# Electric rod actuator for pressing and press-fitting

## Who needs it
Builders of small assembly presses want a push rod that stops at a set position or force, without compressed air or oil.

## Performance
- 250 mm stroke; 3,000 N thrust in either direction at pressing speeds of 5 to 10 mm/s.
- Up to 125 mm/s and 0.02 g with a 150 kg payload. The payload runs horizontally on the customer's own guide.
- Repeatability 0.02 mm, lost motion 0.05 mm, rod twist 1° at most.
- Takes 100 N across the tip at full reach.

## Size and mass
- Rod in, leads excluded: 750 mm long, 110 mm wide, 125 mm high.
- 12.5 kg at most.

## Fits existing machines
- From below: four M10 screws, 40 mm across and 412 mm apart lengthwise, the front pair 18 mm behind the front face. Rod axis 48 mm above the mounting surface.
- Front flange option: 65 mm register, four M10 on 66 × 76 mm.
- Tool end: male M22 × 1.5.
- Separate controller, available for stepping or servo motors: 24 V DC, 6 A, 10 A peak. Position comes back as RS-422. Two leads leave at the rear, for its 6-way and 16-way sockets.

## Environment and service
- Factory air at 0 to 40 °C, with dust and oil mist; no washing down.
- Can be regreased while mounted.

## Volume, cost and maker
- 800 a year.
- Works cost €800 at most.
- We are a machine shop with an assembly bench. Tooling budget is €40,000 in total. One fitter builds each unit with hand tools and a small press.

**Design reasoning**

## What 3,000 N and 125 mm/s ask for

Full thrust at top speed would be 3,000 × 0.125 = 375 W, and the supply gives 24 × 6 = 144 W. The brief needs full thrust only up to 10 mm/s, which is 30 W. Fast travel moves the payload alone: 150 kg at 0.02 g is 29 N, plus friction. One direct drive can do both jobs if its motor keeps enough torque at 1,500 rpm.

| Drive | Torque at 3,000 N | Speed at 125 mm/s | Verdict |
|---|---|---|---|
| Ball screw, 5 mm lead, 90 % | 2.65 N m | 1,500 rpm | chosen |
| Ball screw, 10 mm lead | 5.3 N m | 750 rpm | beyond a 4 N m motor |
| Sliding screw, 5 mm lead, about 35 % | 6.8 N m | 1,500 rpm | beyond it too |
| Small servo with reducer | 2.65 N m after the reducer | 1,500 rpm | works, but adds a gearbox to the cost |

An 86 mm closed-loop stepper with 4 N m holding torque drives the screw directly. The cost aim settles this against the servo. At 1,500 rpm the stepper generates about 4 / (5 × √2) × 157 = 89 V a phase, against a 24 V supply. Its maker's torque curve must show enough left, or its winding must change or the servo with reducer take its place.

## Motor behind the screw, not beside it

A motor beside the barrel with a belt would shorten the body. But an 80 mm barrel and an 86 mm motor side by side need 166 mm, and the limits are 110 wide and 125 high. In line, the actuator is 667 mm long from tip to end cap, inside 750.

## A barrel clamped by tie rods

The barrel is 80 mm outside with a 70 mm bore. Screwing it into the end blocks would put threads where the key grooves leave only about 2.5 mm of wall, and the thread would decide how the feet line up. Instead, four M8 tie rods clamp it between the blocks. A 3 mm pin in a 3.05 mm notch clocks each end within 0.04° either way.

At 6 N m and a friction factor of 0.2, each rod pulls 6 / (0.2 × 0.008) = 3,750 N, or 15 kN together. With a front flange the whole 3,000 N thrust tries to part the joint, and it stays closed.

In aluminium the barrel weighs 1.1 kg. In steel it would weigh 3.1 kg and take the 11 kg actuator to 13 kg, over the limit.

## Keeping the rod straight

The rod is 40 mm with a 32 mm bore, so the 20 mm screw runs inside it. Its bush is 30 mm long with 0.09 mm play. Alone, that allows 0.09 / 30 = 3 mrad, over 1 mm at the extended tip. A wear band on the piston's tail adds a second bearing point, 95 mm behind the bush's middle at full stroke. Play at the tip falls to about 0.3 mm each way.

With 100 N across the tip, 363 mm ahead of the bush's middle:
- bush: 100 × (363 + 95) / 95 = 480 N, or 0.5 MPa on the 25 mm beside its grease groove
- band: 100 × 363 / 95 = 380 N, or 0.6 MPa

## Keeping the rod from turning

A flat or spline on the rod would spoil the round wiper. Four acetal keys in the piston run in barrel grooves instead. At 36 mm radius, 2.65 N m is 74 N shared by four. About 0.2 mm play lets the rod turn 0.33° in all.

## Where the thrust goes

- **Rod:** the weakest section is the thread relief at the piston, 35.6 over 32 mm, or 191 mm². That gives 16 MPa.
- **Screw:** pushing compresses it between nut and bearings. With a 17.2 mm root and 280 mm free length, taken as pinned, its Euler load is about 110 kN, so buckling doesn't govern.
- **Fixed bearings:** two 7202 B angular contact bearings sit face to face. This tolerates slight tilt, which suits a screw whose other end is steadied only by a bush inside the moving rod. Push goes to a shoulder in the bearing case, pull to a steel retainer on four M4 screws at 750 N each.
- **Coupling:** a double-disc type rated 10 N m takes up offset between motor and screw.
- **End stops:** hard rubber rings meet the piston 3 mm beyond each end of the stroke. Either can squeeze 2 mm before metal meets.

## Spending €40,000 on tools

Die-cast blocks and cover would need three casting dies, which would take most or all of the budget. Three extrusion dies do the work: one profile serves both blocks, one the barrel, one the cover. The budget must also cover the barrel's broach, two cutting dies for rubber and five small moulds.

| Pieces | Material | Process and what it asks |
|---|---|---|
| Front block, rear housing | aluminium 6063-T6 | common extrusion, milled; one outline |
| Barrel | aluminium 6063-T6 | extruded with grooves, then broached; constant section |
| Motor cover | aluminium 6063-T6 | hollow extrusion with screw ports; openings milled |
| Bearing case, piston | aluminium 6061-T6 | turned, then drilled or milled; critical seats cut in one chucking |
| Motor plate, end cap | aluminium 6061-T6 | milled from plate on both sides |
| Rod, tip adapter, retainer, spacers | steel C45 | turned; rod ground and chromed, spacers ground |
| Tie rods | stainless 304 | bar with rolled threads and milled flats |
| Cable strap | stainless 304 | laser-cut |
| Keys; screw-end bush | acetal | moulded; turned |
| Cable box, encoder cap, access plug | ABS, PC, TPE | moulded, with draft |
| Buffers, box gasket; grommet | NBR; 90 Shore A for the buffers | die-cut from sheet; moulded |
| Encoder board | FR4 | etched and populated |

Motor, ball screw, bearings, coupling, lock nut, rod bush, wiper, wear band and code disc are bought. The nut is ordered with at most 0.03 mm axial play.

## Position signal and leads

A reflective disc behind the motor gives 800 pulses a turn: 5 / 800 = 0.006 mm each. Its index pulse sets zero after homing on the rear buffer, so the rubber's give doesn't shift it. A board on the motor's back sends RS-422. I estimate 73 °C there in continuous duty, so its chips must be 85 °C grades.

Both leads leave a box on top of the cover, where a strap grips their jackets. Loose cores drop through a window to plugs on the motor and board. No cable crosses the moving joint.

## Building and greasing it

1. Build the front, screw, motor and cover units separately. The screw unit takes in the piston and bearing units.
2. Bolt the screw unit and then the motor unit to the rear housing, and clamp the coupling.
3. Slide on the barrel, screw in the tie rods, fit the front unit and tighten the nuts crosswise on a flat plate.
4. Slide on the cover, plug in from behind, and fit encoder cap and end cap. Four long screws hold cover and end cap together.
5. Fit the tip adapter.

The motor plate has 0.3 mm play in the cover. Its corners beside the cover's thick middle, above and below, have 5 mm radii, and sharp cover edges would bite 0.02 mm into them. The cover's extrusion therefore rounds these edges to 4.7 mm, which keeps the play.

With the cover on, the motor's clamp screw is reached through a slot 34 mm long. A 30 mm slot would leave 1.6 mm round the screw's line, and the corners of its 3 mm key need 1.7. This one leaves 2.8 mm, so the key goes straight in.

One nipple in the front block greases the rod. With the rod home, a second nipple in the piston lies under a plug in the barrel's top and feeds the ball nut.

## Check against the brief

| Target | Verdict |
|---|---|
| 250 mm stroke | met, with 3 mm overtravel at each end |
| 3,000 N either way at 5 to 10 mm/s | to be tested; it needs 2.65 N m, and the motor's 4 N m is a holding torque. Bearing and screw life are to be tested too |
| 125 mm/s and 0.02 g with 150 kg | to be tested with real friction, once the torque curve at 24 V allows it |
| Repeatability 0.02 mm | to be tested; one pulse is 0.006 mm |
| Lost motion 0.05 mm | to be tested; nut play 0.03 mm at most |
| Twist 1° | met, 0.33° plus 0.08° at the barrel's notches |
| 100 N across the tip | met, 0.5 and 0.6 MPa, where a lined bush and filled PTFE take over 5 MPa |
| 750 × 110 × 125 mm | met, 667 × 100 × 112 |
| 12.5 kg | met, 11 kg |
| Mounting, flange and tool threads | met: M10 feet 40 × 412 mm, front pair at 18 mm, axis at 48 mm; 65 mm register, M10 on 66 × 76 mm; M22 × 1.5 |
| 24 V, 6 A, RS-422, two rear leads | signal and leads met, with 6-way and 16-way plugs; current to be tested, with 30 / 0.9 = 33 W at the screw plus motor losses, against 144 W |
| 0 to 40 °C, dust, oil mist | to be tested; wiper, gasket and sintered breather fitted |
| Regreasing while mounted | met, if the top is reachable |
| €800 | not costed; the stepper, direct drive and shared extrusion serve it, but quotes and shop hours must be added up before release |
| €40,000 tooling | not costed; three extrusion dies and five small moulds serve it, and need quotes along with the broach and cutting dies |
| One fitter, hand tools, small press; 800 a year | to be tested; that is about four a working day, so a build must be timed |

Weak spots:
- There is no brake, so the screw can run back without power. The actuator must not hold up a hanging load. The brief's payload runs horizontally; an upright press would need a brake.
- The retainer's flange stands clear of its case, so overtightened screws would bend it. They get 1 N m, which pulls 1 / (0.2 × 0.004) = 1,250 N each, against 750 N of thrust. The flange's stress at that pull must be worked out, and its 4 mm thickened if it yields.

design.py (build123d, millimetres) builds the pieces and their assembly, and ends with product, the parts list, where each made piece names the folder of its shop programs. Its other words: bodies: what moves as one, the first standing still; joins: how the copies of a body hold; joints: a tree, each at 0 in the pose drawn; stops: copies that meet at the end of a range; couples: gears, screws, belts and cables; cables: drawn only; order: each copy with the way it comes from, and how far; show: about six seconds of the product at work; yearly: how many are made in a year; spec: the ratings, loads, sizes and flows of such a product; drives: what moves each axis; tools: tool points with their payload; unit: two parts of one bought reducer or screw. Part 1 of 2:

FILE: design.py
"""High-thrust electric rod actuator: 100 mm body, 250 mm stroke, 5 mm lead, 86 mm closed-loop stepper."""

import math

from build123d import *


# Pieces on the axis are built with Z toward the motor, X across and Y up. Pieces on top of the cover have Z up.

# Axis
STROKE, OVERTRAVEL, LEAD = 250, 3, 5
LEAD_IN = 0.5  # chamfer at pilots and seats
PILOT_PLAY = 0.04  # comes off the spigot, not the bore

# Outline that the blocks, the cover and the end cap share
WIDTH, HEIGHT, SHOULDER_WIDTH, CORNER = 100, 96, 94, 1.5
BAND, SLOPE_END = 26, 60
RIB_COUNT, RIB_DEPTH = 10, 0.3
CORE_D = 38  # hollow of the blocks' extrusion
MOUNT_SPAN, MOUNT_THREAD, MOUNT_DEPTH = 40, 10, 15  # M10 feet on the underside

# Front block
FRONT_L, SPIGOT_D, SPIGOT_L = 36, 65, 4
POCKET_W, POCKET_DEPTH = 19, 18
FLANGE_HOLES, FLANGE_DEPTH = (66, 76), 18  # M10 for the optional flange
PORT_D, PORT_DEPTH, PORT_THREAD = 11, 3.5, 6
NIPPLE_HEAD, NIPPLE_L = 3, 5.5  # DIN 3405 M6
WIPER_D, WIPER_SEAT, WIPER_L, WIPER_PRESS, WIPER_LIP_D = 47, 4.5, 4, 0.1, 39.3  # sealing ring 40 x 47 x 4 in an H7 seat
BUSH_D, BUSH_L, BUSH_PRESS, LIP_D = 44, 30, 0.06, 41  # ISO 3547 bush 40 x 44 x 30 in an H7 seat
BUSH_Z = (FRONT_L - BUSH_L) / 2
BUSH_PLAY, BUSH_HOLE_D, BUSH_GROOVE_D, BUSH_GROOVE_W = 0.04, 4, 40.8, 5
BOSS_L = 3  # carries the front buffer

# Barrel and tie rods
BARREL_D, BARREL_L = 80, 366
BARREL_BORE, PILOT_L = 70, 5  # H8; both pilots and the wear band bear in this one bore
MOUTH_D, MOUTH_L = 71.6, 1.4  # 30 degree lead-in, which closes the wear band
KEYWAY_W, KEYWAY_R, KEY_COUNT, KEY_START = 10.25, 37.2, 4, 45
PIN_D, PIN_L, PIN_SUNK, PIN_R, PIN_PRESS, PIN_DRILL = 3, 10, 6, 37, 2.98, 2.8  # ISO 2338, one at each end of the barrel
NOTCH_W, NOTCH_DEPTH, NOTCH_R = 3.05, 5, 37.2  # takes a pin; R is to the centre of its round end
X_GREASE, GREASE_PLUG_D, GREASE_PLUG_T, GREASE_PLUG_SUNK = 341, 9, 1, 0.5  # plugged hole in the barrel's top
GREASE_HOLE_D, GREASE_SPOT_D, GREASE_PLUG_L, GREASE_PLUG_GRIP = 7, 9.5, 3.5, 0.3
TIE_D, TIE_SPAN, TIE_SET_BACK, TIE_ENGAGED, TIE_THREAD_L = 8, (83, 44), 6, 16, 20
TIE_FLATS, TIE_FLAT_L, TIE_FLAT_GAP = 7, 10, 10
TIE_L = FRONT_L - TIE_SET_BACK + BARREL_L + TIE_ENGAGED
SPRING_WASHER = (8.1, 14.8, 2)  # DIN 127 B8

# Rod and tip
ROD_D, ROD_PLAY, ROD_OUT = 40, 0.05, 38  # 40 f7 with its chrome
ROD_BORE, FINE_PITCH, RELIEF_L, THREAD_CHAMFER = 32, 1.5, 3, 1.2
RELIEF_UNDER, RELIEF_OVER = 2.4, 0.5  # thread reliefs, on the diameter
ROD_VENT_GAP = 6  # ahead of the piston
TIP_THREAD, TIP_L, COLLAR_L, NECK_D, NECK_L, NECK_FLATS = 22, 57, 5, 34, 13, 27  # M22 x 1.5
TIP_TURN = 55
SHANK_THREAD, SHANK_L, SOCKET_L = 35, 24, 27  # M35 x 1.5
TIP_NUT_FLATS, TIP_NUT_L, TIP_NUT_GAP = 32, 13, 4

# Piston, keys and buffers
PISTON_D, PISTON_L, PISTON_THREAD, PISTON_PILOT = 69, 74, 38, 3
ROD_ENGAGED, WEB_D, WEB_L, SKIRT_BORE, SKIRT_L = 20, 30, 3, 59, 18
BAND_T, BAND_W, BAND_PLAY, GROOVE_W, GROOVE_LAND = 1.5, 9.7, 0.06, 10, 5
BAND_D = BARREL_BORE - BAND_PLAY
GROOVE_D = BAND_D - 2 * BAND_T  # 67 f8
GROOVE_Z = PISTON_L - GROOVE_LAND - GROOVE_W  # on the skirt, 95 behind the middle of the rod bush at full stroke
KEY_W, KEY_L, KEY_H, KEY_WALL, KEY_Z, KEY_FLOOR = 10, 30, 6.5, 2.5, 37, 30.5
KEY_PRESS, KEY_ROOT_H, KEY_DRAFT = 0.08, 3.5, 0.6  # the root has no draft and is this much larger than its pocket
BUFFER_D, BUFFER_BORE, BUFFER_L, BUFFER_BOSS_D = 68, 55.5, 5, 55

# Rolled ball screw 20 x 5 with a three-circuit flanged nut (DIN 69051 form B)
SCREW_D, BALL_CIRCLE, BALL_GROOVE_R = 20, 20.5, 1.65
JOURNAL_D, NOSE_L, NOSE_GAP, LOCK_THREAD_L, DRIVE_D, DRIVE_L = 15, 16, 7, 10, 12, 16
NUT_D, NUT_L, NUT_FLANGE_D, NUT_FLANGE_L, NUT_FLATS, NUT_PCD = 36, 42, 58, 10, 44, 47
NUT_ANGLES, RETURN_ANGLES, LUBE_HOLE_D = (-45, 0, 45, 135, 180, 225), (30, 150, 270), 3
END_BUSH_D, END_BUSH_L, END_BUSH_PLAY, AIR_D, END_BUSH_PCD = 31.6, 12, 0.1, 3, 24
CLIP_GROOVE_D, CLIP_GROOVE_W, CLIP_T = 14.3, 1.1, 1  # DIN 471, 15 x 1

# Fixed bearing: two 7202 B face to face, on a k5 journal in an H6 seat
BEARING_D, BEARING_W, RING_INNER_D, RING_OUTER_BORE, BEARING_BALL, BEARING_BALLS = 35, 11, 21.4, 29, 6, 10
BEARING_PITCH_D = (JOURNAL_D + BEARING_D) / 2
CASE_D, CASE_L, CASE_SPIGOT_D, CASE_SPIGOT_L, CASE_PCD, BEARING_SUNK = 69, 21, 42, 7, 52, 2
RETAINER_L, RETAINER_BORE, RETAINER_RECESS, RETAINER_PCD, RETAINER_PLAY = 4, 22, 30, 44, 0.3
RETAINER_GAP = 1  # the flange stays off the case, so that the nose clamps the outer rings at any tolerance
RETAINER_NOSE = BEARING_SUNK + RETAINER_GAP
SPACER_D, SPACER_L, SPACER_BORE = 21, 4, 15.05
LOCK_NUT_D, LOCK_NUT_L, LOCK_SCREW_ANGLES, LOCK_SCREW_L = 25, 8, (90, 270), 5
VENT_PCD, VENT_ANGLES = 49, (110, 290)
DOWEL_D, DOWEL_L, CASE_DOWEL, PLATE_DOWEL = 4, 10, (27, 0), (38, 0)
DOWEL_PRESS, DOWEL_DRILL, DOWEL_SLIP, DOWEL_HOLE_L = 3.98, 3.8, 4.1, 6

# Rear housing
HOUSING_L, HOUSING_MOUNT_Z = 53, 28
PLATE_BOLTS, PLATE_BOLT_SINK_D, PLATE_BOLT_SINK = (60, 81), 11, 9
COVER_BOLTS, CORNER_HOLE_D, CORNER_HOLE_L = (84, 86), 5.5, 38
ROOM_D, ROOM_FLOOR = 62, 15  # room for the coupling
BREATHER_THREAD, BREATHER_L, BREATHER_SUNK, BREATHER_TAP_L, BREATHER_Z = 8, 8, 1, 11, 28  # in the far side

# Coupling, motor plate and NEMA 34 motor
COUPLING_D, COUPLING_L, HUB_L, CLAMP_OFFSET, CLAMP_Z, CLAMP_SEAT = 39, 48, 15.5, 12.5, 5, 5
DISC_GAP, DISC_PACK = 3, 0.8
CLAMP_STATIONS = (CLAMP_Z, COUPLING_L - CLAMP_Z)
PLATE_L, PLATE_SPIGOT_L, PLATE_BORE, PLATE_PLAY, PLATE_FILLET, KEY_HOLE_D = 15, 3, 44, 0.3, 5, 8
MOTOR_W, MOTOR_L, MOTOR_CORNER, MOTOR_FLANGE_L, MOTOR_BELL_L = 86, 76, 9, 9, 22
MOTOR_PILOT_D, MOTOR_PILOT_L, MOTOR_BOLTS, MOTOR_TAP_L = 73, 2, (69.6, 69.6), 8
SHAFT_D, SHAFT_L, TAIL_D, TAIL_L, TAIL_FLAT, ROTOR_D, ROTOR_L = 14, 19, 8, 14, 3.5, 52, 40
MOTOR_PLUG, MOTOR_PLUG_AT, MOTOR_PLUG_SUNK, MOTOR_PIN_PITCH = (15.8, 8.5, 13), (15, 32), 4, 3.96

# Encoder: 800 pulses and one index pulse a turn
BOARD_D, BOARD_T, BOARD_BORE, BOARD_TOP, BOARD_PCD, BOARD_ANGLES, BOARD_HOLE = 48, 1.6, 10, 23, 39, (30, 150, 270), 2.7
STANDOFF_D, STANDOFF_L, SENSOR_R, SENSOR_H, SENSOR_GAP = 5, 3, 11, 1, 1
DISC_D, DISC_T, DISC_HUB_D, DISC_L = 25.4, 0.6, 14, 7.2
DISC_SCREW_Z, DISC_SCREW_L = 4.7, 3
SOCKET, SIGNAL_PLUG, SIGNAL_PLUG_SUNK, SIGNAL_PIN_PITCH = (13.3, 4.2, 4.3), (11.3, 7, 2.8), 3.2, 1.25
SIGNAL_CORES = ("red", "black", "blue", "orange", "green", "yellow", "brown", "grey")
SOCKET_Y, PLUG_GRIP = 22, 0.04
CAP_BORE, CAP_H, CAP_WALL, CAP_SPAN, CAP_EAR_W, CAP_NOTCH, CAP_DRAFT = 50, 17, 1.8, 64, 9, (15.5, 10), 1

# Motor cover and end cap
COVER_L, END_CAP_L = 111, 6
COVER_SIDE, COVER_TOP, COVER_PAD, PAD_W, PAD_FOOT_W, COVER_CORNER = 2.5, 2.2, 4.2, 42, 46, 11.8
COVER_PORT_D = 4.8  # ISO 273 coarse for the long M4 screws, as extruded
ACCESS_Z, ACCESS_SLOT, ACCESS_BRIM, ACCESS_BRIM_T, ACCESS_WALL, ACCESS_SKIRT = 9.5, (34, 11), 1, 0.8, 1.2, 3.5
ACCESS_GRIP, ACCESS_RING_GRIP, ACCESS_RING_L = 0.1, 0.6, 1.5  # the soft skirt and its ring are this much larger than the slot
WINDOW, WINDOW_R, WINDOW_Z = (29, 34), 4, 83  # under the cable box
END_CAP_SPIGOT, END_CAP_SINK_D, END_CAP_SINK, COVER_BOLT_L = 1.5, 8, 4.2, 120

# Cable box and leads
BOX_L, BOX_W, BOX_H, BOX_CROWN, BOX_R, BOX_EDGE_R, BOX_Z = 50, 44, 15, 2, 3, 1, 77
BOX_SCREWS, BOX_SINK_D, BOX_SEAT = (41, 35), 5, 11
GASKET_T = 1
GASKET_WINDOW, GASKET_WINDOW_R, GASKET_HOLE = (42, 32), 10, 3
BOX_FOOT = HEIGHT + GASKET_T
BOX_WALL, BOX_DRAFT, BOX_BOSS_D, BOX_CORE_D, BOX_FLOOR = 2, 1.5, 7.4, 4.8, 2.5
LEAD_D, LEAD_SPAN, LEAD_H = 8, 10, 7
SLEEVE_D, SLEEVE_L, GRIP_X, GRIP_SPAN, GRIP_BOSS_D, GRIP_PILOT_D, GRIP_PILOT_TOP, GRIP_RIB = 9, 12, 13, 26, 5, 1.75, 12, 1.4
STRAP, STRAP_HOLE, STRAP_SQUEEZE = (32, 7, 2), 2.5, 1.2
CORE_BEND = 5.3  # least radius of the bare cores
CORE_LOW = BOX_FOOT + LEAD_H - 2 * CORE_BEND
STRAP_TOP = LEAD_H - SLEEVE_D / 2 + STRAP_SQUEEZE
GROMMET_W, GROMMET_H, GROMMET_LIP, GROMMET_WEB = 22, 12, 1.2, 2.4
HOOD_L, HOOD_TAIL_L, HOOD_H, HOOD_WALL, HOOD_GRIP, PLUG_L = 26, 22, 16, 1.5, 0.4, 16
MOTOR_HOOD_W, ENCODER_HOOD_W, MOTOR_PLUG_OUT, ENCODER_PLUG_OUT = 17, 27, -1, 3
MOTOR_HOOD_AT, ENCODER_HOOD_AT = (462, -59), (474, -82)
MOTOR_LEAD_WAY = [((590, -8, 79), (0.15, -0.55, -0.8)), ((591, -46, 50), (-0.2, -0.7, -0.7)), ((570, -65, 21), (-0.75, -0.2, -0.6))]  # places and headings
ENCODER_LEAD_WAY = [((589, -24, 84), (0.2, -0.7, -0.65)), ((596, -60, 51), (0.1, -0.7, -0.7)), ((580, -87, 15), (-0.85, -0.1, -0.5))]

# Stations along the actuator, from the front block's front face
AXIS_Z = HEIGHT / 2
X_HOUSING = FRONT_L + BARREL_L
X_COVER = X_HOUSING + HOUSING_L
X_END_CAP = X_COVER + COVER_L
X_FRONT_BUFFER = FRONT_L + PILOT_L
X_PISTON = X_FRONT_BUFFER + BUFFER_L + OVERTRAVEL + STROKE
X_NUT_FLANGE = X_PISTON + PISTON_L - SKIRT_L
X_CASE = X_HOUSING - CASE_L
X_BEARINGS = X_CASE + BEARING_SUNK
X_RETAINER = X_CASE - RETAINER_GAP - RETAINER_L
X_LOCK_NUT = X_BEARINGS + 2 * BEARING_W + SPACER_L
X_SCREW = SHANK_L - ROD_OUT + OVERTRAVEL + NOSE_GAP
X_MOTOR = X_COVER + PLATE_L
X_COUPLING = X_MOTOR - SHAFT_L + HUB_L + 0.5 - COUPLING_L
X_MOTOR_BACK = X_MOTOR + MOTOR_L
X_BOARD = X_MOTOR_BACK + STANDOFF_L
X_DISC = X_BOARD + BOARD_T + SENSOR_H + SENSOR_GAP
X_BOX = X_COVER + BOX_Z
ROD_L = ROD_OUT + X_PISTON + ROD_ENGAGED
ROD_SHOULDER = ROD_L - ROD_ENGAGED + PISTON_PILOT - LEAD_IN
ROD_VENT_Z = ROD_OUT + X_PISTON - ROD_VENT_GAP
GREASE_Z = X_GREASE - X_PISTON  # the piston's nipple lies under the barrel's hole at home
SCREW_SHOULDER = X_BEARINGS - SPACER_L - X_SCREW
SCREW_LOCK = X_LOCK_NUT - 1 - X_SCREW
SCREW_L = SCREW_LOCK + LOCK_THREAD_L + DRIVE_L
KEY_HOLE_Z = X_COUPLING + COUPLING_L - CLAMP_Z - X_COVER

# Metric coarse threads: pitch, tap drill, clearance hole
PITCH = {2.5: 0.45, 3: 0.5, 4: 0.7, 5: 0.8, 6: 1, 8: 1.25, 10: 1.5}
TAP_DRILL = {2.5: 2.05, 3: 2.5, 4: 3.3, 5: 4.2, 6: 5, 8: 6.8, 10: 8.5}
CLEAR = {2.5: 2.9, 3: 3.4, 4: 4.5, 5: 5.5, 6: 6.6, 8: 9, 10: 11}
DRILL_POINT = 140
TIE_TAP_L, NUT_TAP_L, CASE_TAP_L, RETAINER_TAP_L, PORT_TAP_L = 19, 17, 12, 10, 8
COUNTERSINK_D = 9  # ISO 10642 M4

ON_FLOOR = (Align.CENTER, Align.CENTER, Align.MIN)
CUT = Mode.SUBTRACT


def corners(span):
    """The four places of a rectangular pattern."""
    return [(i * span[0] / 2, j * span[1] / 2) for i, j in ((1, 1), (-1, 1), (-1, -1), (1, -1))]


def polar(pcd, angles):
    return [(pcd / 2 * math.cos(math.radians(a)), pcd / 2 * math.sin(math.radians(a))) for a in angles]


def all_round(quarter):
    """A closed outline from its first quadrant, symmetric about both axes."""
    half = quarter + [(-x, y) for x, y in reversed(quarter)]
    return half + [(-x, -y) for x, y in half]


CASE_BOLT_AT = polar(CASE_PCD, (45, 135, 225, 315))
RETAINER_SCREW_AT = polar(RETAINER_PCD, (0, 90, 180, 270))
VENT_AT = polar(VENT_PCD, VENT_ANGLES)
NUT_BOLT_AT = polar(NUT_PCD, NUT_ANGLES)
BOARD_SCREW_AT = polar(BOARD_PCD, BOARD_ANGLES)
CAP_SCREW_AT = [(CAP_SPAN / 2, 0), (-CAP_SPAN / 2, 0)]
END_BUSH_AIR_AT = polar(END_BUSH_PCD, (0, 90, 180, 270))
GRIP_SCREW_AT = [(GRIP_X, GRIP_SPAN / 2), (GRIP_X, -GRIP_SPAN / 2)]
LEAD_Y = (LEAD_SPAN / 2, -LEAD_SPAN / 2)  # motor, encoder
PIN_AT = (0, -PIN_R)
KEY_ANGLES = [KEY_START + k * 360 / KEY_COUNT for k in range(KEY_COUNT)]
TIE_FLAT_Z = [FRONT_L - TIE_SET_BACK + TIE_FLAT_GAP + TIE_FLAT_L / 2, TIE_L - TIE_ENGAGED - TIE_FLAT_GAP - TIE_FLAT_L / 2]


def body_outline(ribbed=True):
    """Flat top and underside; each side rises to a finely ribbed band."""
    ribs = [(WIDTH / 2 - RIB_DEPTH * (k % 2), k * BAND / 2 / RIB_COUNT) for k in range(RIB_COUNT if ribbed else 0)]
    side, top = SHOULDER_WIDTH / 2, HEIGHT / 2
    return list(dict.fromkeys(all_round(ribs + [(WIDTH / 2, BAND / 2), (side, SLOPE_END / 2), (side, top - CORNER), (side - CORNER, top)])))


def cover_hollow(play=0.0, bands=True):
    """Inside of the motor cover: solid corners for the long screws, and a thick pad above and below."""
    side, top, pad = SHOULDER_WIDTH / 2 - COVER_SIDE - play, HEIGHT / 2 - COVER_TOP - play, HEIGHT / 2 - COVER_PAD - play
    band = [(WIDTH / 2 - COVER_SIDE, BAND / 2), (side, SLOPE_END / 2)] if bands else []
    return all_round(band + [(side, top - COVER_CORNER), (side - COVER_CORNER, top), (PAD_FOOT_W / 2 + play, top), (PAD_W / 2 + play, pad)])


def plate_outline():
    """The motor plate centres the cover's front end."""
    with BuildSketch() as outline:
        Polygon(*cover_hollow(PLATE_PLAY, bands=False), align=None)
        fillet(outline.vertices().filter_by(lambda v: abs(v.X) < PAD_FOOT_W / 2), PLATE_FILLET)
    return outline.sketch


def octagon(width, height, corner):
    return all_round([(width / 2, height / 2 - corner), (width / 2 - corner, height / 2)])


END_CAP_SPIGOT_OUTLINE = octagon(SHOULDER_WIDTH - 2 * (COVER_SIDE + PLATE_PLAY), HEIGHT - 2 * (COVER_PAD + PLATE_PLAY), COVER_CORNER - 2)


def half_section(points):
    """The sketch of a turned shape, from (diameter, z) points."""
    with BuildSketch(Plane.XZ) as sketch:
        Polygon(*[(d / 2, z) for d, z in points], align=None)
    return sketch.sketch


def turned(points, mode=Mode.ADD):
    revolve(half_section(points), Axis.Z, mode=mode)


def round_bar(d, z0, z1, at=((0, 0),), mode=Mode.ADD):
    with Locations(*[(x, y, z0) for x, y in at]):
        Cylinder(d / 2, z1 - z0, align=ON_FLOOR, mode=mode)


def facing(z, at, way):
    """Mouths of holes in an end face; way is -1 on a front face and 1 on a back face."""
    return [Plane((x, y, z), z_dir=(0, 0, way)) for x, y in at]


def sideways(y, at):
    """Mouths of holes in the top (y > 0) or the underside, at (x, z)."""
    return [Plane((x, y, z), z_dir=(0, math.copysign(1, y), 0)) for x, z in at]


def drilled(mouths, d, depth, point=True):
    tip = d / 2 / math.tan(math.radians(DRILL_POINT / 2)) if point else 0
    for mouth in mouths:
        revolve(mouth * half_section([(0, 0), (d, 0), (d, -depth), (0, -depth - tip)]), Axis(mouth.origin, mouth.z_dir), mode=CUT)


def tap_drill_depth(size, depth):
    return depth + math.ceil(2 * PITCH[size])


def tapped(mouths, size, depth):
    drilled(mouths, size, depth, point=False)
    drilled(mouths, TAP_DRILL[size], tap_drill_depth(size, depth))


def spigot(d, root, end):
    """A round pilot from z = root, with a lead-in at its end."""
    back = math.copysign(LEAD_IN, root - end)
    turned([(0, root), (d, root), (d, end + back), (d - 2 * LEAD_IN, end), (0, end)])


def seat(d, mouth, floor):
    """A bore from z = mouth, with a lead-in."""
    inward = math.copysign(LEAD_IN, floor - mouth)
    turned([(0, mouth), (d + 2 * LEAD_IN, mouth), (d, mouth + inward), (d, floor), (0, floor)], CUT)


def pin_hole(z, way):
    """Reamed for the pin that clocks the barrel."""
    mouth = facing(z, [PIN_AT], way)
    drilled(mouth, PIN_PRESS, PIN_SUNK, point=False)
    drilled(mouth, PIN_DRILL, PIN_SUNK + 1)


def grease_port(top, z):
    """A sunk seat for a flush nipple, drilled through to the bore."""
    mouth = sideways(top, [(0, z)])
    drilled(mouth, PORT_D, PORT_DEPTH, point=False)
    drilled(mouth, PORT_THREAD, PORT_DEPTH + PORT_TAP_L, point=False)
    drilled(mouth, TAP_DRILL[PORT_THREAD], top, point=False)


def feet(z):
    return [(MOUNT_SPAN / 2, z), (-MOUNT_SPAN / 2, z)]


# ---------------------------------------------------------------- made pieces: the fixed body


def make_front_block():
    """Its nipple greases the rod and its bush."""
    with BuildPart() as block:
        with BuildSketch():
            Polygon(*body_outline(), align=None)
        extrude(amount=FRONT_L)
        spigot(SPIGOT_D, 0, -SPIGOT_L)
        spigot(BARREL_BORE - PILOT_PLAY, FRONT_L, FRONT_L + PILOT_L)
        spigot(BUFFER_BOSS_D, FRONT_L + PILOT_L, FRONT_L + PILOT_L + BOSS_L)
        round_bar(LIP_D, -SPIGOT_L, BUSH_Z, mode=CUT)
        seat(WIPER_D, -SPIGOT_L, WIPER_SEAT - SPIGOT_L)
        seat(BUSH_D, FRONT_L + PILOT_L + BOSS_L, BUSH_Z)
        with BuildSketch():  # pockets for the tie-rod nuts, open to the sides
            with Locations(*[(x + math.copysign(POCKET_W / 2, x), y) for x, y in corners(TIE_SPAN)]):
                SlotCenterToCenter(POCKET_W, POCKET_W)
        extrude(amount=POCKET_DEPTH, mode=CUT)
        round_bar(CLEAR[TIE_D], 0, FRONT_L, corners(TIE_SPAN), CUT)
        tapped(facing(0, corners(FLANGE_HOLES), -1), MOUNT_THREAD, FLANGE_DEPTH)
        tapped(sideways(-HEIGHT / 2, feet(FRONT_L / 2)), MOUNT_THREAD, MOUNT_DEPTH)
        grease_port(HEIGHT / 2, FRONT_L / 2)
        pin_hole(FRONT_L, 1)
    return block.part


def make_barrel():
    """The tie rods clamp it between the blocks, and a notch in each end clocks it on their pins.
    Its grooves keep the piston from turning and let the air past it. The ball nut is greased through the hole in its top."""
    with BuildPart() as barrel:
        with BuildSketch():
            Circle(BARREL_D / 2)
            Circle(BARREL_BORE / 2, mode=CUT)
            with PolarLocations(KEYWAY_R / 2, KEY_COUNT, KEY_START):
                Rectangle(KEYWAY_R, KEYWAY_W, mode=CUT)
        extrude(amount=BARREL_L)
        for end, inward in ((0, 1), (BARREL_L, -1)):
            with BuildSketch(Plane.XY.offset(end)):
                SlotCenterPoint((0, -BARREL_BORE / 2), (0, -NOTCH_R), NOTCH_W)
            extrude(amount=inward * NOTCH_DEPTH, mode=CUT)
            chamfer(barrel.faces().sort_by(Axis.Z, reverse=inward < 0)[0].inner_wires()[0].edges(), LEAD_IN)
            turned([(0, end), (MOUTH_D, end), (BARREL_BORE, end + inward * MOUTH_L), (0, end + inward * MOUTH_L)], CUT)
        port = sideways(BARREL_D / 2, [(0, X_GREASE - FRONT_L)])
        drilled(port, GREASE_SPOT_D, GREASE_PLUG_SUNK, point=False)
        drilled(port, GREASE_HOLE_D, BARREL_D / 2, point=False)
    return barrel.part


def make_tie_rod():
    with BuildPart() as rod:
        round_bar(TIE_D, 0, TIE_L)
        chamfer(rod.edges().filter_by(GeomType.CIRCLE), LEAD_IN)
        with Locations(*[(0, side * (TIE_FLATS + TIE_D) / 2, z) for z in TIE_FLAT_Z for side in (1, -1)]):
            Box(TIE_D, TIE_D, TIE_FLAT_L, mode=CUT)
    return rod.part


def make_rear_housing():
    with BuildPart() as housing:
        with BuildSketch():
            Polygon(*body_outline(), align=None)
        extrude(amount=HOUSING_L)
        seat(CASE_SPIGOT_D, 0, ROOM_FLOOR)
        seat(ROOM_D, HOUSING_L, ROOM_FLOOR)
        tapped(facing(0, corners(TIE_SPAN), -1), TIE_D, TIE_TAP_L)
        round_bar(CLEAR[6], 0, HOUSING_L, corners(PLATE_BOLTS), CUT)
        round_bar(PLATE_BOLT_SINK_D, 0, PLATE_BOLT_SINK, corners(PLATE_BOLTS), CUT)
        drilled(facing(0, corners(COVER_BOLTS), -1), CORNER_HOLE_D, CORNER_HOLE_L)
        round_bar(4, CORNER_HOLE_L, HOUSING_L, corners(COVER_BOLTS), CUT)  # M4 for the cover bolts
        round_bar(CLEAR[5], 0, ROOM_FLOOR, CASE_BOLT_AT, CUT)
        round_bar(AIR_D, 0, ROOM_FLOOR, VENT_AT, CUT)
        dowels = facing(0, [CASE_DOWEL], -1) + facing(HOUSING_L, [PLATE_DOWEL], 1)
        drilled(dowels, DOWEL_PRESS, DOWEL_L / 2, point=False)
        drilled(dowels, DOWEL_DRILL, DOWEL_HOLE_L)
        pin_hole(0, -1)
        tapped(sideways(-HEIGHT / 2, feet(HOUSING_MOUNT_Z)), MOUNT_THREAD, MOUNT_DEPTH)
        breather = [Plane((WIDTH / 2, 0, BREATHER_Z), z_dir=(1, 0, 0))]
        drilled(breather, BREATHER_THREAD, BREATHER_TAP_L, point=False)
        drilled(breather, TAP_DRILL[BREATHER_THREAD], WIDTH / 2, point=False)
    return housing.part


def make_bearing_case():
    """Holds the fixed bearings and centres the barrel on the rear housing"""
    with BuildPart() as case:
        spigot(CASE_D, CASE_L, 0)
        spigot(BARREL_BORE - PILOT_PLAY, CASE_L, CASE_L - PILOT_L)
        spigot(CASE_SPIGOT_D - PILOT_PLAY, CASE_L, CASE_L + CASE_SPIGOT_L)
        seat(BEARING_D, 0, BEARING_SUNK + 2 * BEARING_W)
        round_bar(RETAINER_RECESS, 0, CASE_L + CASE_SPIGOT_L, mode=CUT)
        tapped(facing(0, RETAINER_SCREW_AT, -1), 4, RETAINER_TAP_L)
        tapped(facing(CASE_L, CASE_BOLT_AT, 1), 5, CASE_TAP_L)
        drilled(facing(CASE_L, [CASE_DOWEL], 1), DOWEL_SLIP, DOWEL_HOLE_L)
        round_bar(AIR_D, 0, CASE_L, VENT_AT, CUT)
    return case.part


def make_bearing_retainer():
    """Clamps the outer rings and centres the rear buffer"""
    with BuildPart() as retainer:
        spigot(BUFFER_BOSS_D, RETAINER_L, 0)
        spigot(BEARING_D - RETAINER_PLAY, RETAINER_L, RETAINER_L + RETAINER_NOSE)
        round_bar(RETAINER_BORE, 0, RETAINER_L, mode=CUT)
        round_bar(RETAINER_RECESS, RETAINER_L, RETAINER_L + RETAINER_NOSE, mode=CUT)
        with Locations(*facing(0, RETAINER_SCREW_AT, -1)):
            CounterSinkHole(CLEAR[4] / 2, COUNTERSINK_D / 2, counter_sink_angle=90)
        round_bar(AIR_D, 0, RETAINER_L, VENT_AT, CUT)
    return retainer.part


def make_buffer():
    """End stop, 90 Shore A"""
    with BuildPart() as buffer:
        with BuildSketch():
            Circle(BUFFER_D / 2)
            Circle(BUFFER_BORE / 2, mode=CUT)
        extrude(amount=BUFFER_L)
    return buffer.part


def make_motor_plate():
    """Joins the motor to the rear housing, inside the cover"""
    with BuildPart() as plate:
        extrude(plate_outline(), amount=PLATE_L)
        spigot(ROOM_D - PILOT_PLAY, 0, -PLATE_SPIGOT_L)
        seat(MOTOR_PILOT_D, PLATE_L, PLATE_L - MOTOR_PILOT_L - LEAD_IN)
        round_bar(PLATE_BORE, -PLATE_SPIGOT_L, PLATE_L, mode=CUT)
        round_bar(6, 0, PLATE_L, corners(PLATE_BOLTS), CUT)  # M6
        round_bar(5, 0, PLATE_L, corners(MOTOR_BOLTS), CUT)  # M5 on the NEMA 34 pattern
        drilled(facing(0, [PLATE_DOWEL], -1), DOWEL_SLIP, DOWEL_HOLE_L)
        drilled(sideways(HEIGHT / 2, [(CLAMP_OFFSET, KEY_HOLE_Z)]), KEY_HOLE_D, HEIGHT / 2, point=False)
    return plate.part


def make_motor_cover():
    with BuildPart() as cover:
        with BuildSketch():
            Polygon(*body_outline(), align=None)
            Polygon(*cover_hollow(), align=None, mode=CUT)
            with Locations(*corners(COVER_BOLTS)):
                Circle(COVER_PORT_D / 2, mode=CUT)
        extrude(amount=COVER_L)
        pad_edges = cover.edges().filter_by(Axis.Z).filter_by(lambda e: abs(e.center().X) < PAD_W / 2 + 1)
        fillet(pad_edges, PLATE_FILLET - PLATE_PLAY)  # clears the motor plate's corner radii
        with BuildSketch(Plane.XZ.offset(-HEIGHT / 2)):
            with Locations((0, ACCESS_Z)):
                SlotOverall(*ACCESS_SLOT)
            with Locations((0, WINDOW_Z)):
                RectangleRounded(*WINDOW, WINDOW_R)
            with Locations(*[(y, BOX_Z + x) for x, y in corners(BOX_SCREWS)]):
                Circle(2.5 / 2)  # M2.5 for the cable box
        extrude(amount=COVER_PAD, mode=CUT)
    return cover.part


def make_end_cap():
    with BuildPart() as cap:
        with BuildSketch():
            Polygon(*body_outline(ribbed=False), align=None)
        extrude(amount=END_CAP_L)
        with BuildSketch():
            Polygon(*END_CAP_SPIGOT_OUTLINE, align=None)
        extrude(amount=-END_CAP_SPIGOT)
        chamfer(cap.faces().sort_by(Axis.Z)[0].edges(), LEAD_IN)
        with Locations(*facing(END_CAP_L, corners(COVER_BOLTS), 1)):
            CounterBoreHole(CLEAR[4] / 2, END_CAP_SINK_D / 2, END_CAP_SINK)
    return cap.part


def make_access_plug():
    """Closes the slot over the coupling's clamp screw."""
    length, width = ACCESS_SLOT
    with BuildPart() as plug:
        with BuildSketch():
            SlotOverall(length + 2 * ACCESS_BRIM, width + 2 * ACCESS_BRIM)
        extrude(amount=ACCESS_BRIM_T)
        chamfer(plug.faces().sort_by(Axis.Z)[-1].edges(), ACCESS_BRIM_T / 2)
        with BuildSketch():
            SlotOverall(length + ACCESS_GRIP, width + ACCESS_GRIP)
        extrude(amount=-ACCESS_SKIRT)
        with BuildSketch(Plane.XY.offset(-ACCESS_SKIRT)):
            SlotOverall(length + ACCESS_RING_GRIP, width + ACCESS_RING_GRIP)
        extrude(amount=ACCESS_RING_L)
        chamfer(plug.faces().sort_by(Axis.Z)[0].edges(), ACCESS_RING_GRIP)
        with BuildSketch():
            SlotOverall(length - 2 * ACCESS_WALL, width - 2 * ACCESS_WALL)
        extrude(amount=-ACCESS_SKIRT, mode=CUT)
    return plug.part


def box_body(inset=0.0):
    """The cable box as a solid with a crowned top; with an inset, the room in it."""
    crown_r = (BOX_W**2 / 4 + BOX_CROWN**2) / (2 * BOX_CROWN)
    with BuildPart() as body:
        with BuildSketch():
            RectangleRounded(BOX_L - 2 * inset, BOX_W - 2 * inset, BOX_R - inset)
        extrude(amount=BOX_H + 1, taper=BOX_DRAFT)
        with Locations((0, 0, BOX_H - crown_r)):
            Cylinder(crown_r - inset, 2 * BOX_L, rotation=(0, 90, 0), mode=Mode.INTERSECT)
        fillet(body.faces().sort_by(Axis.Z)[-1].edges(), BOX_EDGE_R - inset / 5)
    return body.part


def drafted_round(d, z0, z1, at, mode=Mode.ADD, draft=0.6):
    """A moulded boss or hole of diameter d at z0, which narrows toward z1."""
    narrow = d - 2 * abs(z1 - z0) * math.tan(math.radians(draft))
    for x, y in at:
        revolve(Pos(x, y) * half_section([(0, z0), (d, z0), (narrow, z1), (0, z1)]), Axis((x, y, 0), (0, 0, 1)), mode=mode)


def box_screw_sinks():
    with BuildPart() as sinks:
        drafted_round(BOX_SINK_D, BOX_H, BOX_SEAT, corners(BOX_SCREWS))
    return sinks.part


def make_cable_box():
    with BuildPart() as room:
        add(box_body(BOX_WALL))
        with BuildSketch(Plane.XY.offset(BOX_H)):  # screw bosses fill the corners
            with Locations(*[(x + math.copysign(BOX_WALL, x), y + math.copysign(BOX_WALL, y)) for x, y in corners(BOX_SCREWS)]):
                RectangleRounded(BOX_BOSS_D + 2 * BOX_WALL, BOX_BOSS_D + 2 * BOX_WALL, BOX_BOSS_D / 2)
        extrude(amount=-BOX_H, taper=1, mode=CUT)
        drafted_round(GRIP_BOSS_D, BOX_H, STRAP_TOP, GRIP_SCREW_AT, CUT)
        with BuildSketch(Plane((GRIP_X, 0, BOX_H), z_dir=(0, 0, 1))):  # saddle rib over both leads
            Rectangle(GRIP_RIB, GRIP_SPAN)
        extrude(amount=LEAD_H + 1 - BOX_H, taper=0.6, mode=CUT)
        with Locations(*[(GRIP_X, y, LEAD_H) for y in LEAD_Y]):
            Cylinder(SLEEVE_D / 2, 2 * GRIP_RIB, rotation=(0, 90, 0))
    with BuildPart() as box:
        add(box_body())
        add(room.part, mode=CUT)
        add(box_screw_sinks(), mode=CUT)
        drafted_round(BOX_CORE_D, 0, BOX_SEAT - BOX_FLOOR, corners(BOX_SCREWS), CUT)
        drafted_round(CLEAR[2.5] + 0.1, BOX_SEAT - BOX_FLOOR, BOX_SEAT, corners(BOX_SCREWS), CUT)
        drafted_round(GRIP_PILOT_D, STRAP_TOP, GRIP_PILOT_TOP, GRIP_SCREW_AT, CUT)
        with BuildSketch(Plane.YZ.offset(BOX_L / 2)):  # notch for the grommet
            Trapezoid(GROMMET_W, GROMMET_H, 90 - BOX_DRAFT, align=(Align.CENTER, Align.MIN))
        extrude(amount=-2 * BOX_WALL, mode=CUT)
    return box.part


def make_box_gasket():
    """Seals the cable box on the motor cover."""
    with BuildPart() as gasket:
        with BuildSketch():
            RectangleRounded(BOX_L, BOX_W, BOX_R)
            RectangleRounded(*GASKET_WINDOW, GASKET_WINDOW_R, mode=CUT)
            with Locations(*corners(BOX_SCREWS)):
                Circle(GASKET_HOLE / 2, mode=CUT)
        extrude(amount=GASKET_T)
    return gasket.part


def make_grommet():
    """Slides up into the notch of the cable box; Z runs along the leads"""
    with BuildPart() as grommet:
        with BuildSketch():
            Trapezoid(GROMMET_W, GROMMET_H, 90 - BOX_DRAFT, align=(Align.CENTER, Align.MIN))
        extrude(amount=-GROMMET_WEB)
        with BuildSketch(Plane.XY, Plane.XY.offset(-GROMMET_WEB - GROMMET_LIP)):
            Rectangle(GROMMET_W + 2 * GROMMET_LIP, GROMMET_H, align=(Align.CENTER, Align.MIN))
        extrude(amount=GROMMET_LIP)
        round_bar(LEAD_D, -GROMMET_WEB - GROMMET_LIP, GROMMET_LIP, [(y, LEAD_H) for y in LEAD_Y], CUT)
    return grommet.part


def make_cable_strap():
    """Presses both leads into the saddle rib"""
    with BuildPart() as strap:
        with BuildSketch():
            SlotOverall(*STRAP[:2])
            with GridLocations(GRIP_SPAN, 0, 2, 1):
                Circle(STRAP_HOLE / 2, mode=CUT)
        extrude(amount=STRAP[2])
    return strap.part


def cap_body():
    with BuildPart() as body:
        drafted_round(CAP_BORE + 2 * CAP_WALL, 0, CAP_H, [(0, 0)], draft=CAP_DRAFT)
        fillet(body.faces().sort_by(Axis.Z)[-1].edges(), 1.5 * CAP_WALL)
        with BuildSketch():
            SlotCenterToCenter(CAP_SPAN, CAP_EAR_W)
        extrude(amount=CAP_WALL, taper=CAP_DRAFT)
    return body.part


def make_encoder_cap():
    """Keeps dust and light off the code disc"""
    with BuildPart() as room:
        drafted_round(CAP_BORE, 0, CAP_H - CAP_WALL, [(0, 0)], draft=CAP_DRAFT)
        fillet(room.faces().sort_by(Axis.Z)[-1].edges(), CAP_WALL / 2)
    with BuildPart() as cap:
        add(cap_body())
        add(room.part, mode=CUT)
        round_bar(CLEAR[3], 0, CAP_WALL, CAP_SCREW_AT, CUT)
        with BuildSketch(Plane.XZ):  # notch for the plug
            Trapezoid(*CAP_NOTCH, 90 - 3 * CAP_DRAFT, align=(Align.CENTER, Align.MIN))
        extrude(amount=-CAP_BORE, mode=CUT)
    return cap.part


def make_encoder_board():
    """Three-channel reflective sensor and RS-422 line driver"""
    with BuildPart() as board:
        with BuildSketch():
            Circle(BOARD_D / 2)
            with Locations((0, BOARD_TOP)):
                Rectangle(BOARD_D, BOARD_D, align=(Align.CENTER, Align.MIN), mode=CUT)
            Circle(BOARD_BORE / 2, mode=CUT)
            with Locations(*BOARD_SCREW_AT):
                Circle(BOARD_HOLE / 2, mode=CUT)
        extrude(amount=BOARD_T)
    return board.part


# ---------------------------------------------------------------- made pieces: rod and screw


def stud(d, root, end):
    """A fine thread from a shoulder at z = root, with its relief and its chamfer."""
    way = math.copysign(1, end - root)
    neck, start = d - RELIEF_UNDER, root + way * RELIEF_L
    turned([(0, root), (neck, root), (neck, start), (d, start), (d, end - way * THREAD_CHAMFER), (d - 2 * THREAD_CHAMFER, end), (0, end)])


def make_rod():
    """Its two threads are bonded with thread locker; its end bears on the piston's web.
    The cross hole vents its bore into the barrel, and stays behind the rod bush at full stroke"""
    with BuildPart() as rod:
        spigot(ROD_D - ROD_PLAY, ROD_SHOULDER, 0)
        stud(PISTON_THREAD, ROD_SHOULDER, ROD_L)
        round_bar(ROD_BORE, 0, ROD_L, mode=CUT)
        round_bar(SHANK_THREAD, 0, SOCKET_L, mode=CUT)
        round_bar(SHANK_THREAD + RELIEF_OVER, SOCKET_L, SOCKET_L + RELIEF_L, mode=CUT)
        with Locations((0, 0, ROD_VENT_Z)):
            Cylinder(AIR_D / 2, ROD_D, rotation=(90, 0, 0), mode=CUT)
    return rod.part


def make_tip_adapter():
    neck_end = -COLLAR_L - NECK_L
    with BuildPart() as tip:
        spigot(ROD_D - ROD_PLAY, 0, -COLLAR_L)
        spigot(NECK_D, -COLLAR_L, neck_end)
        stud(TIP_THREAD, neck_end, -TIP_L)
        stud(SHANK_THREAD, 0, SHANK_L)
        with BuildSketch(Plane.XY.offset(-COLLAR_L)):
            Circle(ROD_D / 2)
            Rectangle(NECK_FLATS, NECK_FLATS, mode=CUT)
        extrude(amount=-NECK_L, mode=CUT)
    return tip.part


def make_piston():
    """Joins the ball nut to the rod and carries the keys and the wear band. Its nipple feeds the nut's lube hole"""
    nut_face = PISTON_L - SKIRT_L
    with BuildPart() as piston:
        round_bar(PISTON_D, 0, PISTON_L)
        chamfer(piston.edges().filter_by(GeomType.CIRCLE), LEAD_IN)
        turned([(GROOVE_D, GROOVE_Z), (PISTON_D, GROOVE_Z), (PISTON_D, GROOVE_Z + GROOVE_W), (GROOVE_D, GROOVE_Z + GROOVE_W)], CUT)
        seat(ROD_D, 0, PISTON_PILOT)
        round_bar(PISTON_THREAD, 0, ROD_ENGAGED, mode=CUT)
        round_bar(PISTON_THREAD + RELIEF_OVER, ROD_ENGAGED - RELIEF_L, ROD_ENGAGED, mode=CUT)
        round_bar(WEB_D, 0, PISTON_L, mode=CUT)
        seat(SKIRT_BORE, PISTON_L, nut_face)
        seat(NUT_D, nut_face, ROD_ENGAGED + WEB_L)
        tapped(facing(nut_face, NUT_BOLT_AT, 1), 6, NUT_TAP_L)
        with BuildSketch(*[key_seat(angle) for angle in KEY_ANGLES]):
            SlotOverall(KEY_L, KEY_W)
        extrude(amount=KEY_H, mode=CUT)
        grease_port(PISTON_D / 2, GREASE_Z)
    return piston.part


def key_seat(angle):
    out = Vector(*polar(2, [angle])[0])
    return Plane(out * KEY_FLOOR + Vector(0, 0, KEY_Z), x_dir=(0, 0, 1), z_dir=out)


def key_body():
    with BuildPart() as body:
        with BuildSketch():
            SlotOverall(KEY_L + KEY_PRESS, KEY_W + KEY_PRESS)
        extrude(amount=KEY_ROOT_H)
        extrude(body.faces().sort_by(Axis.Z)[-1], amount=KEY_H - KEY_ROOT_H, taper=KEY_DRAFT)
        chamfer(body.faces().filter_by(Plane.XY).edges(), LEAD_IN)
    return body.part


def make_key():
    """Pressed into the piston; its round nose finds a groove of the barrel, and with 0.2 of play there the rod turns 0.3 degrees in all"""
    with BuildPart() as key:
        add(key_body())
        with BuildSketch():
            SlotOverall(KEY_L - 2 * KEY_WALL, KEY_W - 2 * KEY_WALL)
        extrude(amount=KEY_H - KEY_WALL, taper=1, mode=CUT)
        fillet(key.faces().filter_by(Plane.XY).sort_by(Axis.Z)[1].edges(), KEY_WALL / 3)
    return key.part


def make_end_bush():
    """Steadies the screw's free end in the rod; the holes let the air by"""
    with BuildPart() as bush:
        round_bar(END_BUSH_D, 0, END_BUSH_L - END_BUSH_PLAY)
        chamfer(bush.edges().filter_by(GeomType.CIRCLE), LEAD_IN)
        seat(JOURNAL_D + END_BUSH_PLAY, END_BUSH_L - END_BUSH_PLAY, 0)
        round_bar(AIR_D, 0, END_BUSH_L, END_BUSH_AIR_AT, CUT)
    return bush.part


def make_bearing_spacer():
    """Bears on an inner ring"""
    with BuildPart() as spacer:
        round_bar(SPACER_D, 0, SPACER_L)
        seat(SPACER_BORE, 0, SPACER_L)
    return spacer.part


# ---------------------------------------------------------------- bought pieces


def make_ball_screw():
    """Right-hand groove, with a nose for the end bush, a bearing journal, a lock thread and a drive end."""
    drive = SCREW_LOCK + LOCK_THREAD_L
    with BuildPart() as turn:
        with BuildSketch(Plane.XZ):
            with Locations((BALL_CIRCLE / 2, 0)):
                Circle(BALL_GROOVE_R)
        sweep(path=Edge.make_helix(LEAD, LEAD, BALL_CIRCLE / 2), is_frenet=True)
    with BuildPart() as screw:
        with Locations((0, 0, NOSE_L)):
            Cylinder(SCREW_D / 2, SCREW_SHOULDER - NOSE_L, rotation=(0, 0, 90), align=ON_FLOOR)
        with Locations(*[(0, 0, z) for z in range(2 * LEAD, SCREW_SHOULDER + LEAD, LEAD)]):
            add(turn.part, mode=CUT)
        spigot(JOURNAL_D, NOSE_L, 0)
        spigot(JOURNAL_D, SCREW_SHOULDER, drive)
        spigot(DRIVE_D, drive, SCREW_L)
        groove = NOSE_L - END_BUSH_L
        turned([(CLIP_GROOVE_D, groove - CLIP_GROOVE_W), (SCREW_D, groove - CLIP_GROOVE_W), (SCREW_D, groove), (CLIP_GROOVE_D, groove)], CUT)
    return screw.part


def make_ball_nut():
    """Z = 0 is the flange's bearing face. The lube hole opens between the wipers, among the ball circuits."""
    with BuildPart() as nut:
        spigot(NUT_D - PILOT_PLAY / 2, 0, NUT_FLANGE_L - NUT_L)
        with BuildSketch():
            Circle(NUT_FLANGE_D / 2)
            Rectangle(NUT_FLANGE_D, NUT_FLATS, mode=Mode.INTERSECT)
            with Locations(*NUT_BOLT_AT):
                Circle(CLEAR[6] / 2, mode=CUT)
        extrude(amount=NUT_FLANGE_L)
        round_bar(SCREW_D + 0.1, -NUT_L, NUT_L, mode=CUT)
        for z in (NUT_FLANGE_L - NUT_L, NUT_FLANGE_L - 1):  # wipers
            round_bar(SCREW_D + 8, z, z + 1, mode=CUT)
        for k, (x, y) in enumerate(polar(NUT_D, RETURN_ANGLES)):  # ball returns
            with BuildSketch(Plane((x, y, -(k + 1.5) * (LEAD + 1.5)), x_dir=(0, 0, 1), z_dir=(x, y, 0))):
                SlotOverall(13, 6, rotation=50)
            extrude(amount=-1.5, mode=CUT)
        drilled(sideways(NUT_D / 2, [(0, X_GREASE - X_NUT_FLANGE)]), LUBE_HOLE_D, NUT_D / 2, point=False)
    return nut.part


def make_bearing_inner():
    """Inner ring with its balls and cage."""
    with BuildPart() as ring:
        round_bar(RING_INNER_D, 0, BEARING_W)
        with Locations((0, 0, BEARING_W / 2)):
            with PolarLocations(BEARING_PITCH_D / 2, BEARING_BALLS):
                Sphere(BEARING_BALL / 2)
        turned([(BEARING_PITCH_D + d, BEARING_W / 2 + z) for d, z in ((-1, -1), (1, -1), (1, 1), (-1, 1))])
        round_bar(JOURNAL_D, 0, BEARING_W, mode=CUT)
    return ring.part


def make_bearing_outer():
    """The high shoulder lies at z = 0."""
    with BuildPart() as ring:
        round_bar(BEARING_D, 0, BEARING_W)
        chamfer(ring.edges().filter_by(GeomType.CIRCLE), 0.3)
        round_bar(RING_OUTER_BORE, 0, BEARING_W, mode=CUT)
        round_bar(RING_OUTER_BORE + 1.5, BEARING_W / 2, BEARING_W, mode=CUT)
        with Locations((0, 0, BEARING_W / 2)):
            Torus(BEARING_PITCH_D / 2, BEARING_BALL / 2 + 0.03, mode=CUT)
    return ring.part


def make_lock_nut():
    with BuildPart() as nut:
        spigot(LOCK_NUT_D, 1, LOCK_NUT_L)
        round_bar(SPACER_D, 0, 1)
        with PolarLocations(LOCK_NUT_D / 2, 4, 45):
            Box(4, 3, LOCK_NUT_L, align=ON_FLOOR, mode=CUT)
        round_bar(JOURNAL_D, 0, LOCK_NUT_L, mode=CUT)
        drilled([Plane((x, y, LOCK_NUT_L / 2), z_dir=(x, y, 0)) for x, y in polar(LOCK_NUT_D, LOCK_SCREW_ANGLES)], 4, LOCK_NUT_D / 2, point=False)
    return nut.part


def make_coupling():
    """Two slit clamping hubs and two packs of steel discs, which take up the offset between motor and screw."""
    with BuildPart() as coupling:
        spigot(COUPLING_D, HUB_L, 0)
        spigot(COUPLING_D, COUPLING_L - HUB_L, COUPLING_L)
        round_bar(COUPLING_D, HUB_L + DISC_GAP, COUPLING_L - HUB_L - DISC_GAP)
        for hub, way in ((HUB_L, 1), (COUPLING_L - HUB_L, -1)):
            pack = hub + way * DISC_GAP / 2
            round_bar(COUPLING_D - 1, pack - DISC_PACK / 2, pack + DISC_PACK / 2)
            round_bar(6, *sorted((hub, pack)), polar(COUPLING_D - 10, (45, 225)))
            round_bar(6, *sorted((pack, hub + way * DISC_GAP)), polar(COUPLING_D - 10, (135, 315)))
        round_bar(SHAFT_D + 4, HUB_L, COUPLING_L - HUB_L, mode=CUT)
        seat(DRIVE_D, 0, HUB_L)
        seat(SHAFT_D, COUPLING_L, COUPLING_L - HUB_L)
        for z, way in zip(CLAMP_STATIONS, (1, -1)):
            with Locations((COUPLING_D / 4, 0, z)):
                Box(COUPLING_D / 2, 1, 2 * CLAMP_Z, mode=CUT)
            with Locations((COUPLING_D / 4, 0, z + way * (CLAMP_Z + 0.5))):
                Box(COUPLING_D / 2, COUPLING_D, 1, mode=CUT)
            mouth = sideways(COUPLING_D / 2, [(CLAMP_OFFSET, z)])
            drilled(mouth, 7.5, COUPLING_D / 2 - CLAMP_SEAT, point=False)
            drilled(mouth, CLEAR[4], COUPLING_D / 2, point=False)
            drilled(mouth, 4, COUPLING_D, point=False)
    return coupling.part


def make_motor():
    """Two end bells and the stator; z = 0 is the mounting face."""
    with BuildPart() as motor:
        with BuildSketch(Plane.XY, Plane.XY.offset(MOTOR_L - MOTOR_BELL_L)):
            Polygon(*octagon(MOTOR_W, MOTOR_W, MOTOR_CORNER), align=None)
        extrude(amount=MOTOR_BELL_L)
        with BuildSketch(Plane.XY.offset(MOTOR_BELL_L)):
            Polygon(*octagon(MOTOR_W - 1, MOTOR_W - 1, MOTOR_CORNER), align=None)
        extrude(amount=MOTOR_L - 2 * MOTOR_BELL_L)
        spigot(MOTOR_PILOT_D - PILOT_PLAY, 0, -MOTOR_PILOT_L)
        with BuildSketch(Plane.XY.offset(MOTOR_FLANGE_L)):  # corners cut away for the screws
            with Locations(*corners((MOTOR_W, MOTOR_W))):
                RectangleRounded(28, 28, 6)
        extrude(amount=MOTOR_L, mode=CUT)
        round_bar(CLEAR[5], 0, MOTOR_FLANGE_L, corners(MOTOR_BOLTS), CUT)
        round_bar(ROTOR_D + 0.4, (MOTOR_L - ROTOR_L) / 2 - 2, (MOTOR_L + ROTOR_L) / 2 + 2, mode=CUT)
        round_bar(SHAFT_D + 0.06, -MOTOR_PILOT_L, MOTOR_L, mode=CUT)
        with Locations((*MOTOR_PLUG_AT, MOTOR_L - MOTOR_PLUG_SUNK)):  # socket in the back face
            add(make_motor_plug(grip=0), mode=CUT)
        drilled(facing(MOTOR_L, BOARD_SCREW_AT, 1), 2.5, MOTOR_TAP_L)
        drilled(facing(MOTOR_L, CAP_SCREW_AT, 1), 3, MOTOR_TAP_L)
    return motor.part

def make_motor_rotor():
    with BuildPart() as rotor:
        spigot(SHAFT_D, MOTOR_L - 1, -SHAFT_L)
        round_bar(ROTOR_D, (MOTOR_L - ROTOR_L) / 2, (MOTOR_L + ROTOR_L) / 2)
        spigot(TAIL_D, MOTOR_L - 1, MOTOR_L + TAIL_L)
        with Locations((0, TAIL_FLAT + TAIL_D / 2, X_DISC - X_MOTOR)):
            Box(TAIL_D, TAIL_D, TAIL_L, align=ON_FLOOR, mode=CUT)
    return rotor.part


def make_code_disc():
    with BuildPart() as disc:
        round_bar(DISC_D, 0, DISC_T)
        spigot(DISC_HUB_D, DISC_T, DISC_L)
        round_bar(TAIL_D, 0, DISC_L, mode=CUT)
        drilled(sideways(DISC_HUB_D / 2, [(0, DISC_SCREW_Z)]), 3, DISC_HUB_D / 2, point=False)
    return disc.part


def make_ring(bore, d, length):
    with BuildPart() as ring:
        round_bar(d, 0, length)
        round_bar(bore, 0, length, mode=CUT)
    return ring.part


def make_split_ring(bore, d, length, gap):
    with BuildPart() as ring:
        add(make_ring(bore, d, length))
        Box(d, gap, length, align=(Align.MIN, Align.CENTER, Align.MIN), mode=CUT)
    return ring.part


def make_rod_bush():
    """Pressed in with its hole under the nipple; the groove takes the grease round the rod."""
    with BuildPart() as bush:
        spigot(BUSH_D + BUSH_PRESS, BUSH_L, 0)
        round_bar(ROD_D + BUSH_PLAY, 0, BUSH_L, mode=CUT)
        round_bar(BUSH_GROOVE_D, (BUSH_L - BUSH_GROOVE_W) / 2, (BUSH_L + BUSH_GROOVE_W) / 2, mode=CUT)
        drilled(sideways(BUSH_D, [(0, BUSH_L / 2)]), BUSH_HOLE_D, BUSH_D, point=False)
    return bush.part


def make_wiper():
    """Z = 0 is its back; the lip points forward, and is drawn free."""
    case, lip = WIPER_D + WIPER_PRESS, WIPER_LIP_D
    with BuildPart() as wiper:
        turned([(ROD_D + 1, 0), (case, 0), (case, -WIPER_L), (ROD_D + 5, -WIPER_L), (ROD_D + 4, -WIPER_L / 2), (lip + 2, -WIPER_L), (lip, -WIPER_L), (lip, 0.5 - WIPER_L)])
    return wiper.part


def make_circlip():
    with BuildPart() as clip:
        with BuildSketch():
            with Locations((-0.4, 0)):
                Circle(CLIP_GROOVE_D / 2 + 1.8)
            with Locations(*polar(CLIP_GROOVE_D + 3.6, (-18, 18))):
                Circle(2)
                Circle(0.85, mode=CUT)
            Circle(CLIP_GROOVE_D / 2, mode=CUT)
            Rectangle(CLIP_GROOVE_D, 1.5, align=(Align.MIN, Align.CENTER), mode=CUT)
        extrude(amount=CLIP_T)
    return clip.part


def make_nut(d, flats, length):
    with BuildPart() as nut:
        with BuildSketch():
            RegularPolygon(flats / 2, 6, major_radius=False)
        extrude(amount=length)
        wide, edge = flats * 1.2, flats * 0.06
        turned([(d, 0), (flats, 0), (wide, edge), (wide, length - edge), (flats, length), (d, length)], Mode.INTERSECT)
    return nut.part


def make_grease_nipple():
    with BuildPart() as nipple:
        with BuildSketch():
            RegularPolygon(7 / 2, 6, major_radius=False)
        extrude(amount=NIPPLE_HEAD)
        spigot(PORT_THREAD, 0, -NIPPLE_L)
        turned([(0, NIPPLE_HEAD), (5.5, NIPPLE_HEAD), (2, 1), (2, -NIPPLE_L), (0, -NIPPLE_L)], CUT)
    return nipple.part


def make_grease_plug():
    """Z = 0 is the underside of its head; the shank is drawn free."""
    with BuildPart() as plug:
        spigot(GREASE_PLUG_D, 0, GREASE_PLUG_T)
        spigot(GREASE_HOLE_D + GREASE_PLUG_GRIP, 0, -GREASE_PLUG_L)
        round_bar(GREASE_HOLE_D / 2, -GREASE_PLUG_L, 0, mode=CUT)
    return plug.part


def make_breather():
    """Porous right through; z = 0 is its slotted end."""
    with BuildPart() as breather:
        spigot(BREATHER_THREAD, 0, -BREATHER_L)
        round_bar(BREATHER_THREAD / 2, -BREATHER_L, -BREATHER_L / 2, mode=CUT)
        Box(BREATHER_THREAD, 1.2, 3, mode=CUT)
    return breather.part


def hex_socket(flats, top, depth):
    with BuildSketch(Plane.XY.offset(top)) as sketch:
        RegularPolygon(flats / 2, 6, major_radius=False)
    extrude(sketch.sketch, amount=-depth, mode=CUT)


def make_cap_screw(d, length):
    """ISO 4762"""
    head, key = {2.5: (4.5, 2), 3: (5.5, 2.5), 4: (7, 3), 5: (8.5, 4), 6: (10, 5)}[d]
    with BuildPart() as screw:
        turned([(0, -length), (0.8 * d, -length), (d, 0.1 * d - length), (d, 0), (head, 0), (head, 0.9 * d), (head - 0.2 * d, d), (0, d)])
        hex_socket(key, d, 0.55 * d)
    return screw.part


def make_countersunk_screw(d, length):
    """ISO 10642"""
    with BuildPart() as screw:
        turned([(0, -length), (0.8 * d, -length), (d, 0.1 * d - length), (d, -0.62 * d), (2.24 * d, 0), (0, 0)])
        hex_socket(0.625 * d, 0, 0.44 * d)
    return screw.part


def make_set_screw(d, length):
    """ISO 4026"""
    with BuildPart() as screw:
        turned([(0, -length), (0.77 * d, -length), (d, 0.12 * d - length), (d, 0), (0, 0)])
        hex_socket(d / 2, 0, 0.39 * length)
    return screw.part


def make_tapping_screw(d, length):
    with BuildPart() as screw:
        turned([(0, -length), (0.2 * d, -length), (d, 0.8 * d - length), (d, 0), (1.9 * d, 0), (1.9 * d, 0.48 * d), (1.25 * d, 0.83 * d), (0, 0.83 * d)])
        with Locations((0, 0, 0.83 * d)):
            Box(d, 0.2 * d, 0.8 * d, mode=CUT)
            Box(0.2 * d, d, 0.8 * d, mode=CUT)
    return screw.part


def make_dowel(d, length):
    """ISO 2338"""
    with BuildPart() as dowel:
        round_bar(d, 0, length)
        chamfer(dowel.edges().filter_by(GeomType.CIRCLE), d / 10)
    return dowel.part


def make_motor_plug(grip=PLUG_GRIP):
    """Four-way plug with a key rib; z = 0 is the socket's floor."""
    width, depth, height = MOTOR_PLUG
    with BuildPart() as plug:
        Box(width + grip, depth, height, align=ON_FLOOR)
        with Locations((0, depth / 2)):
            Box(4, 2, height, align=ON_FLOOR)
    return plug.part
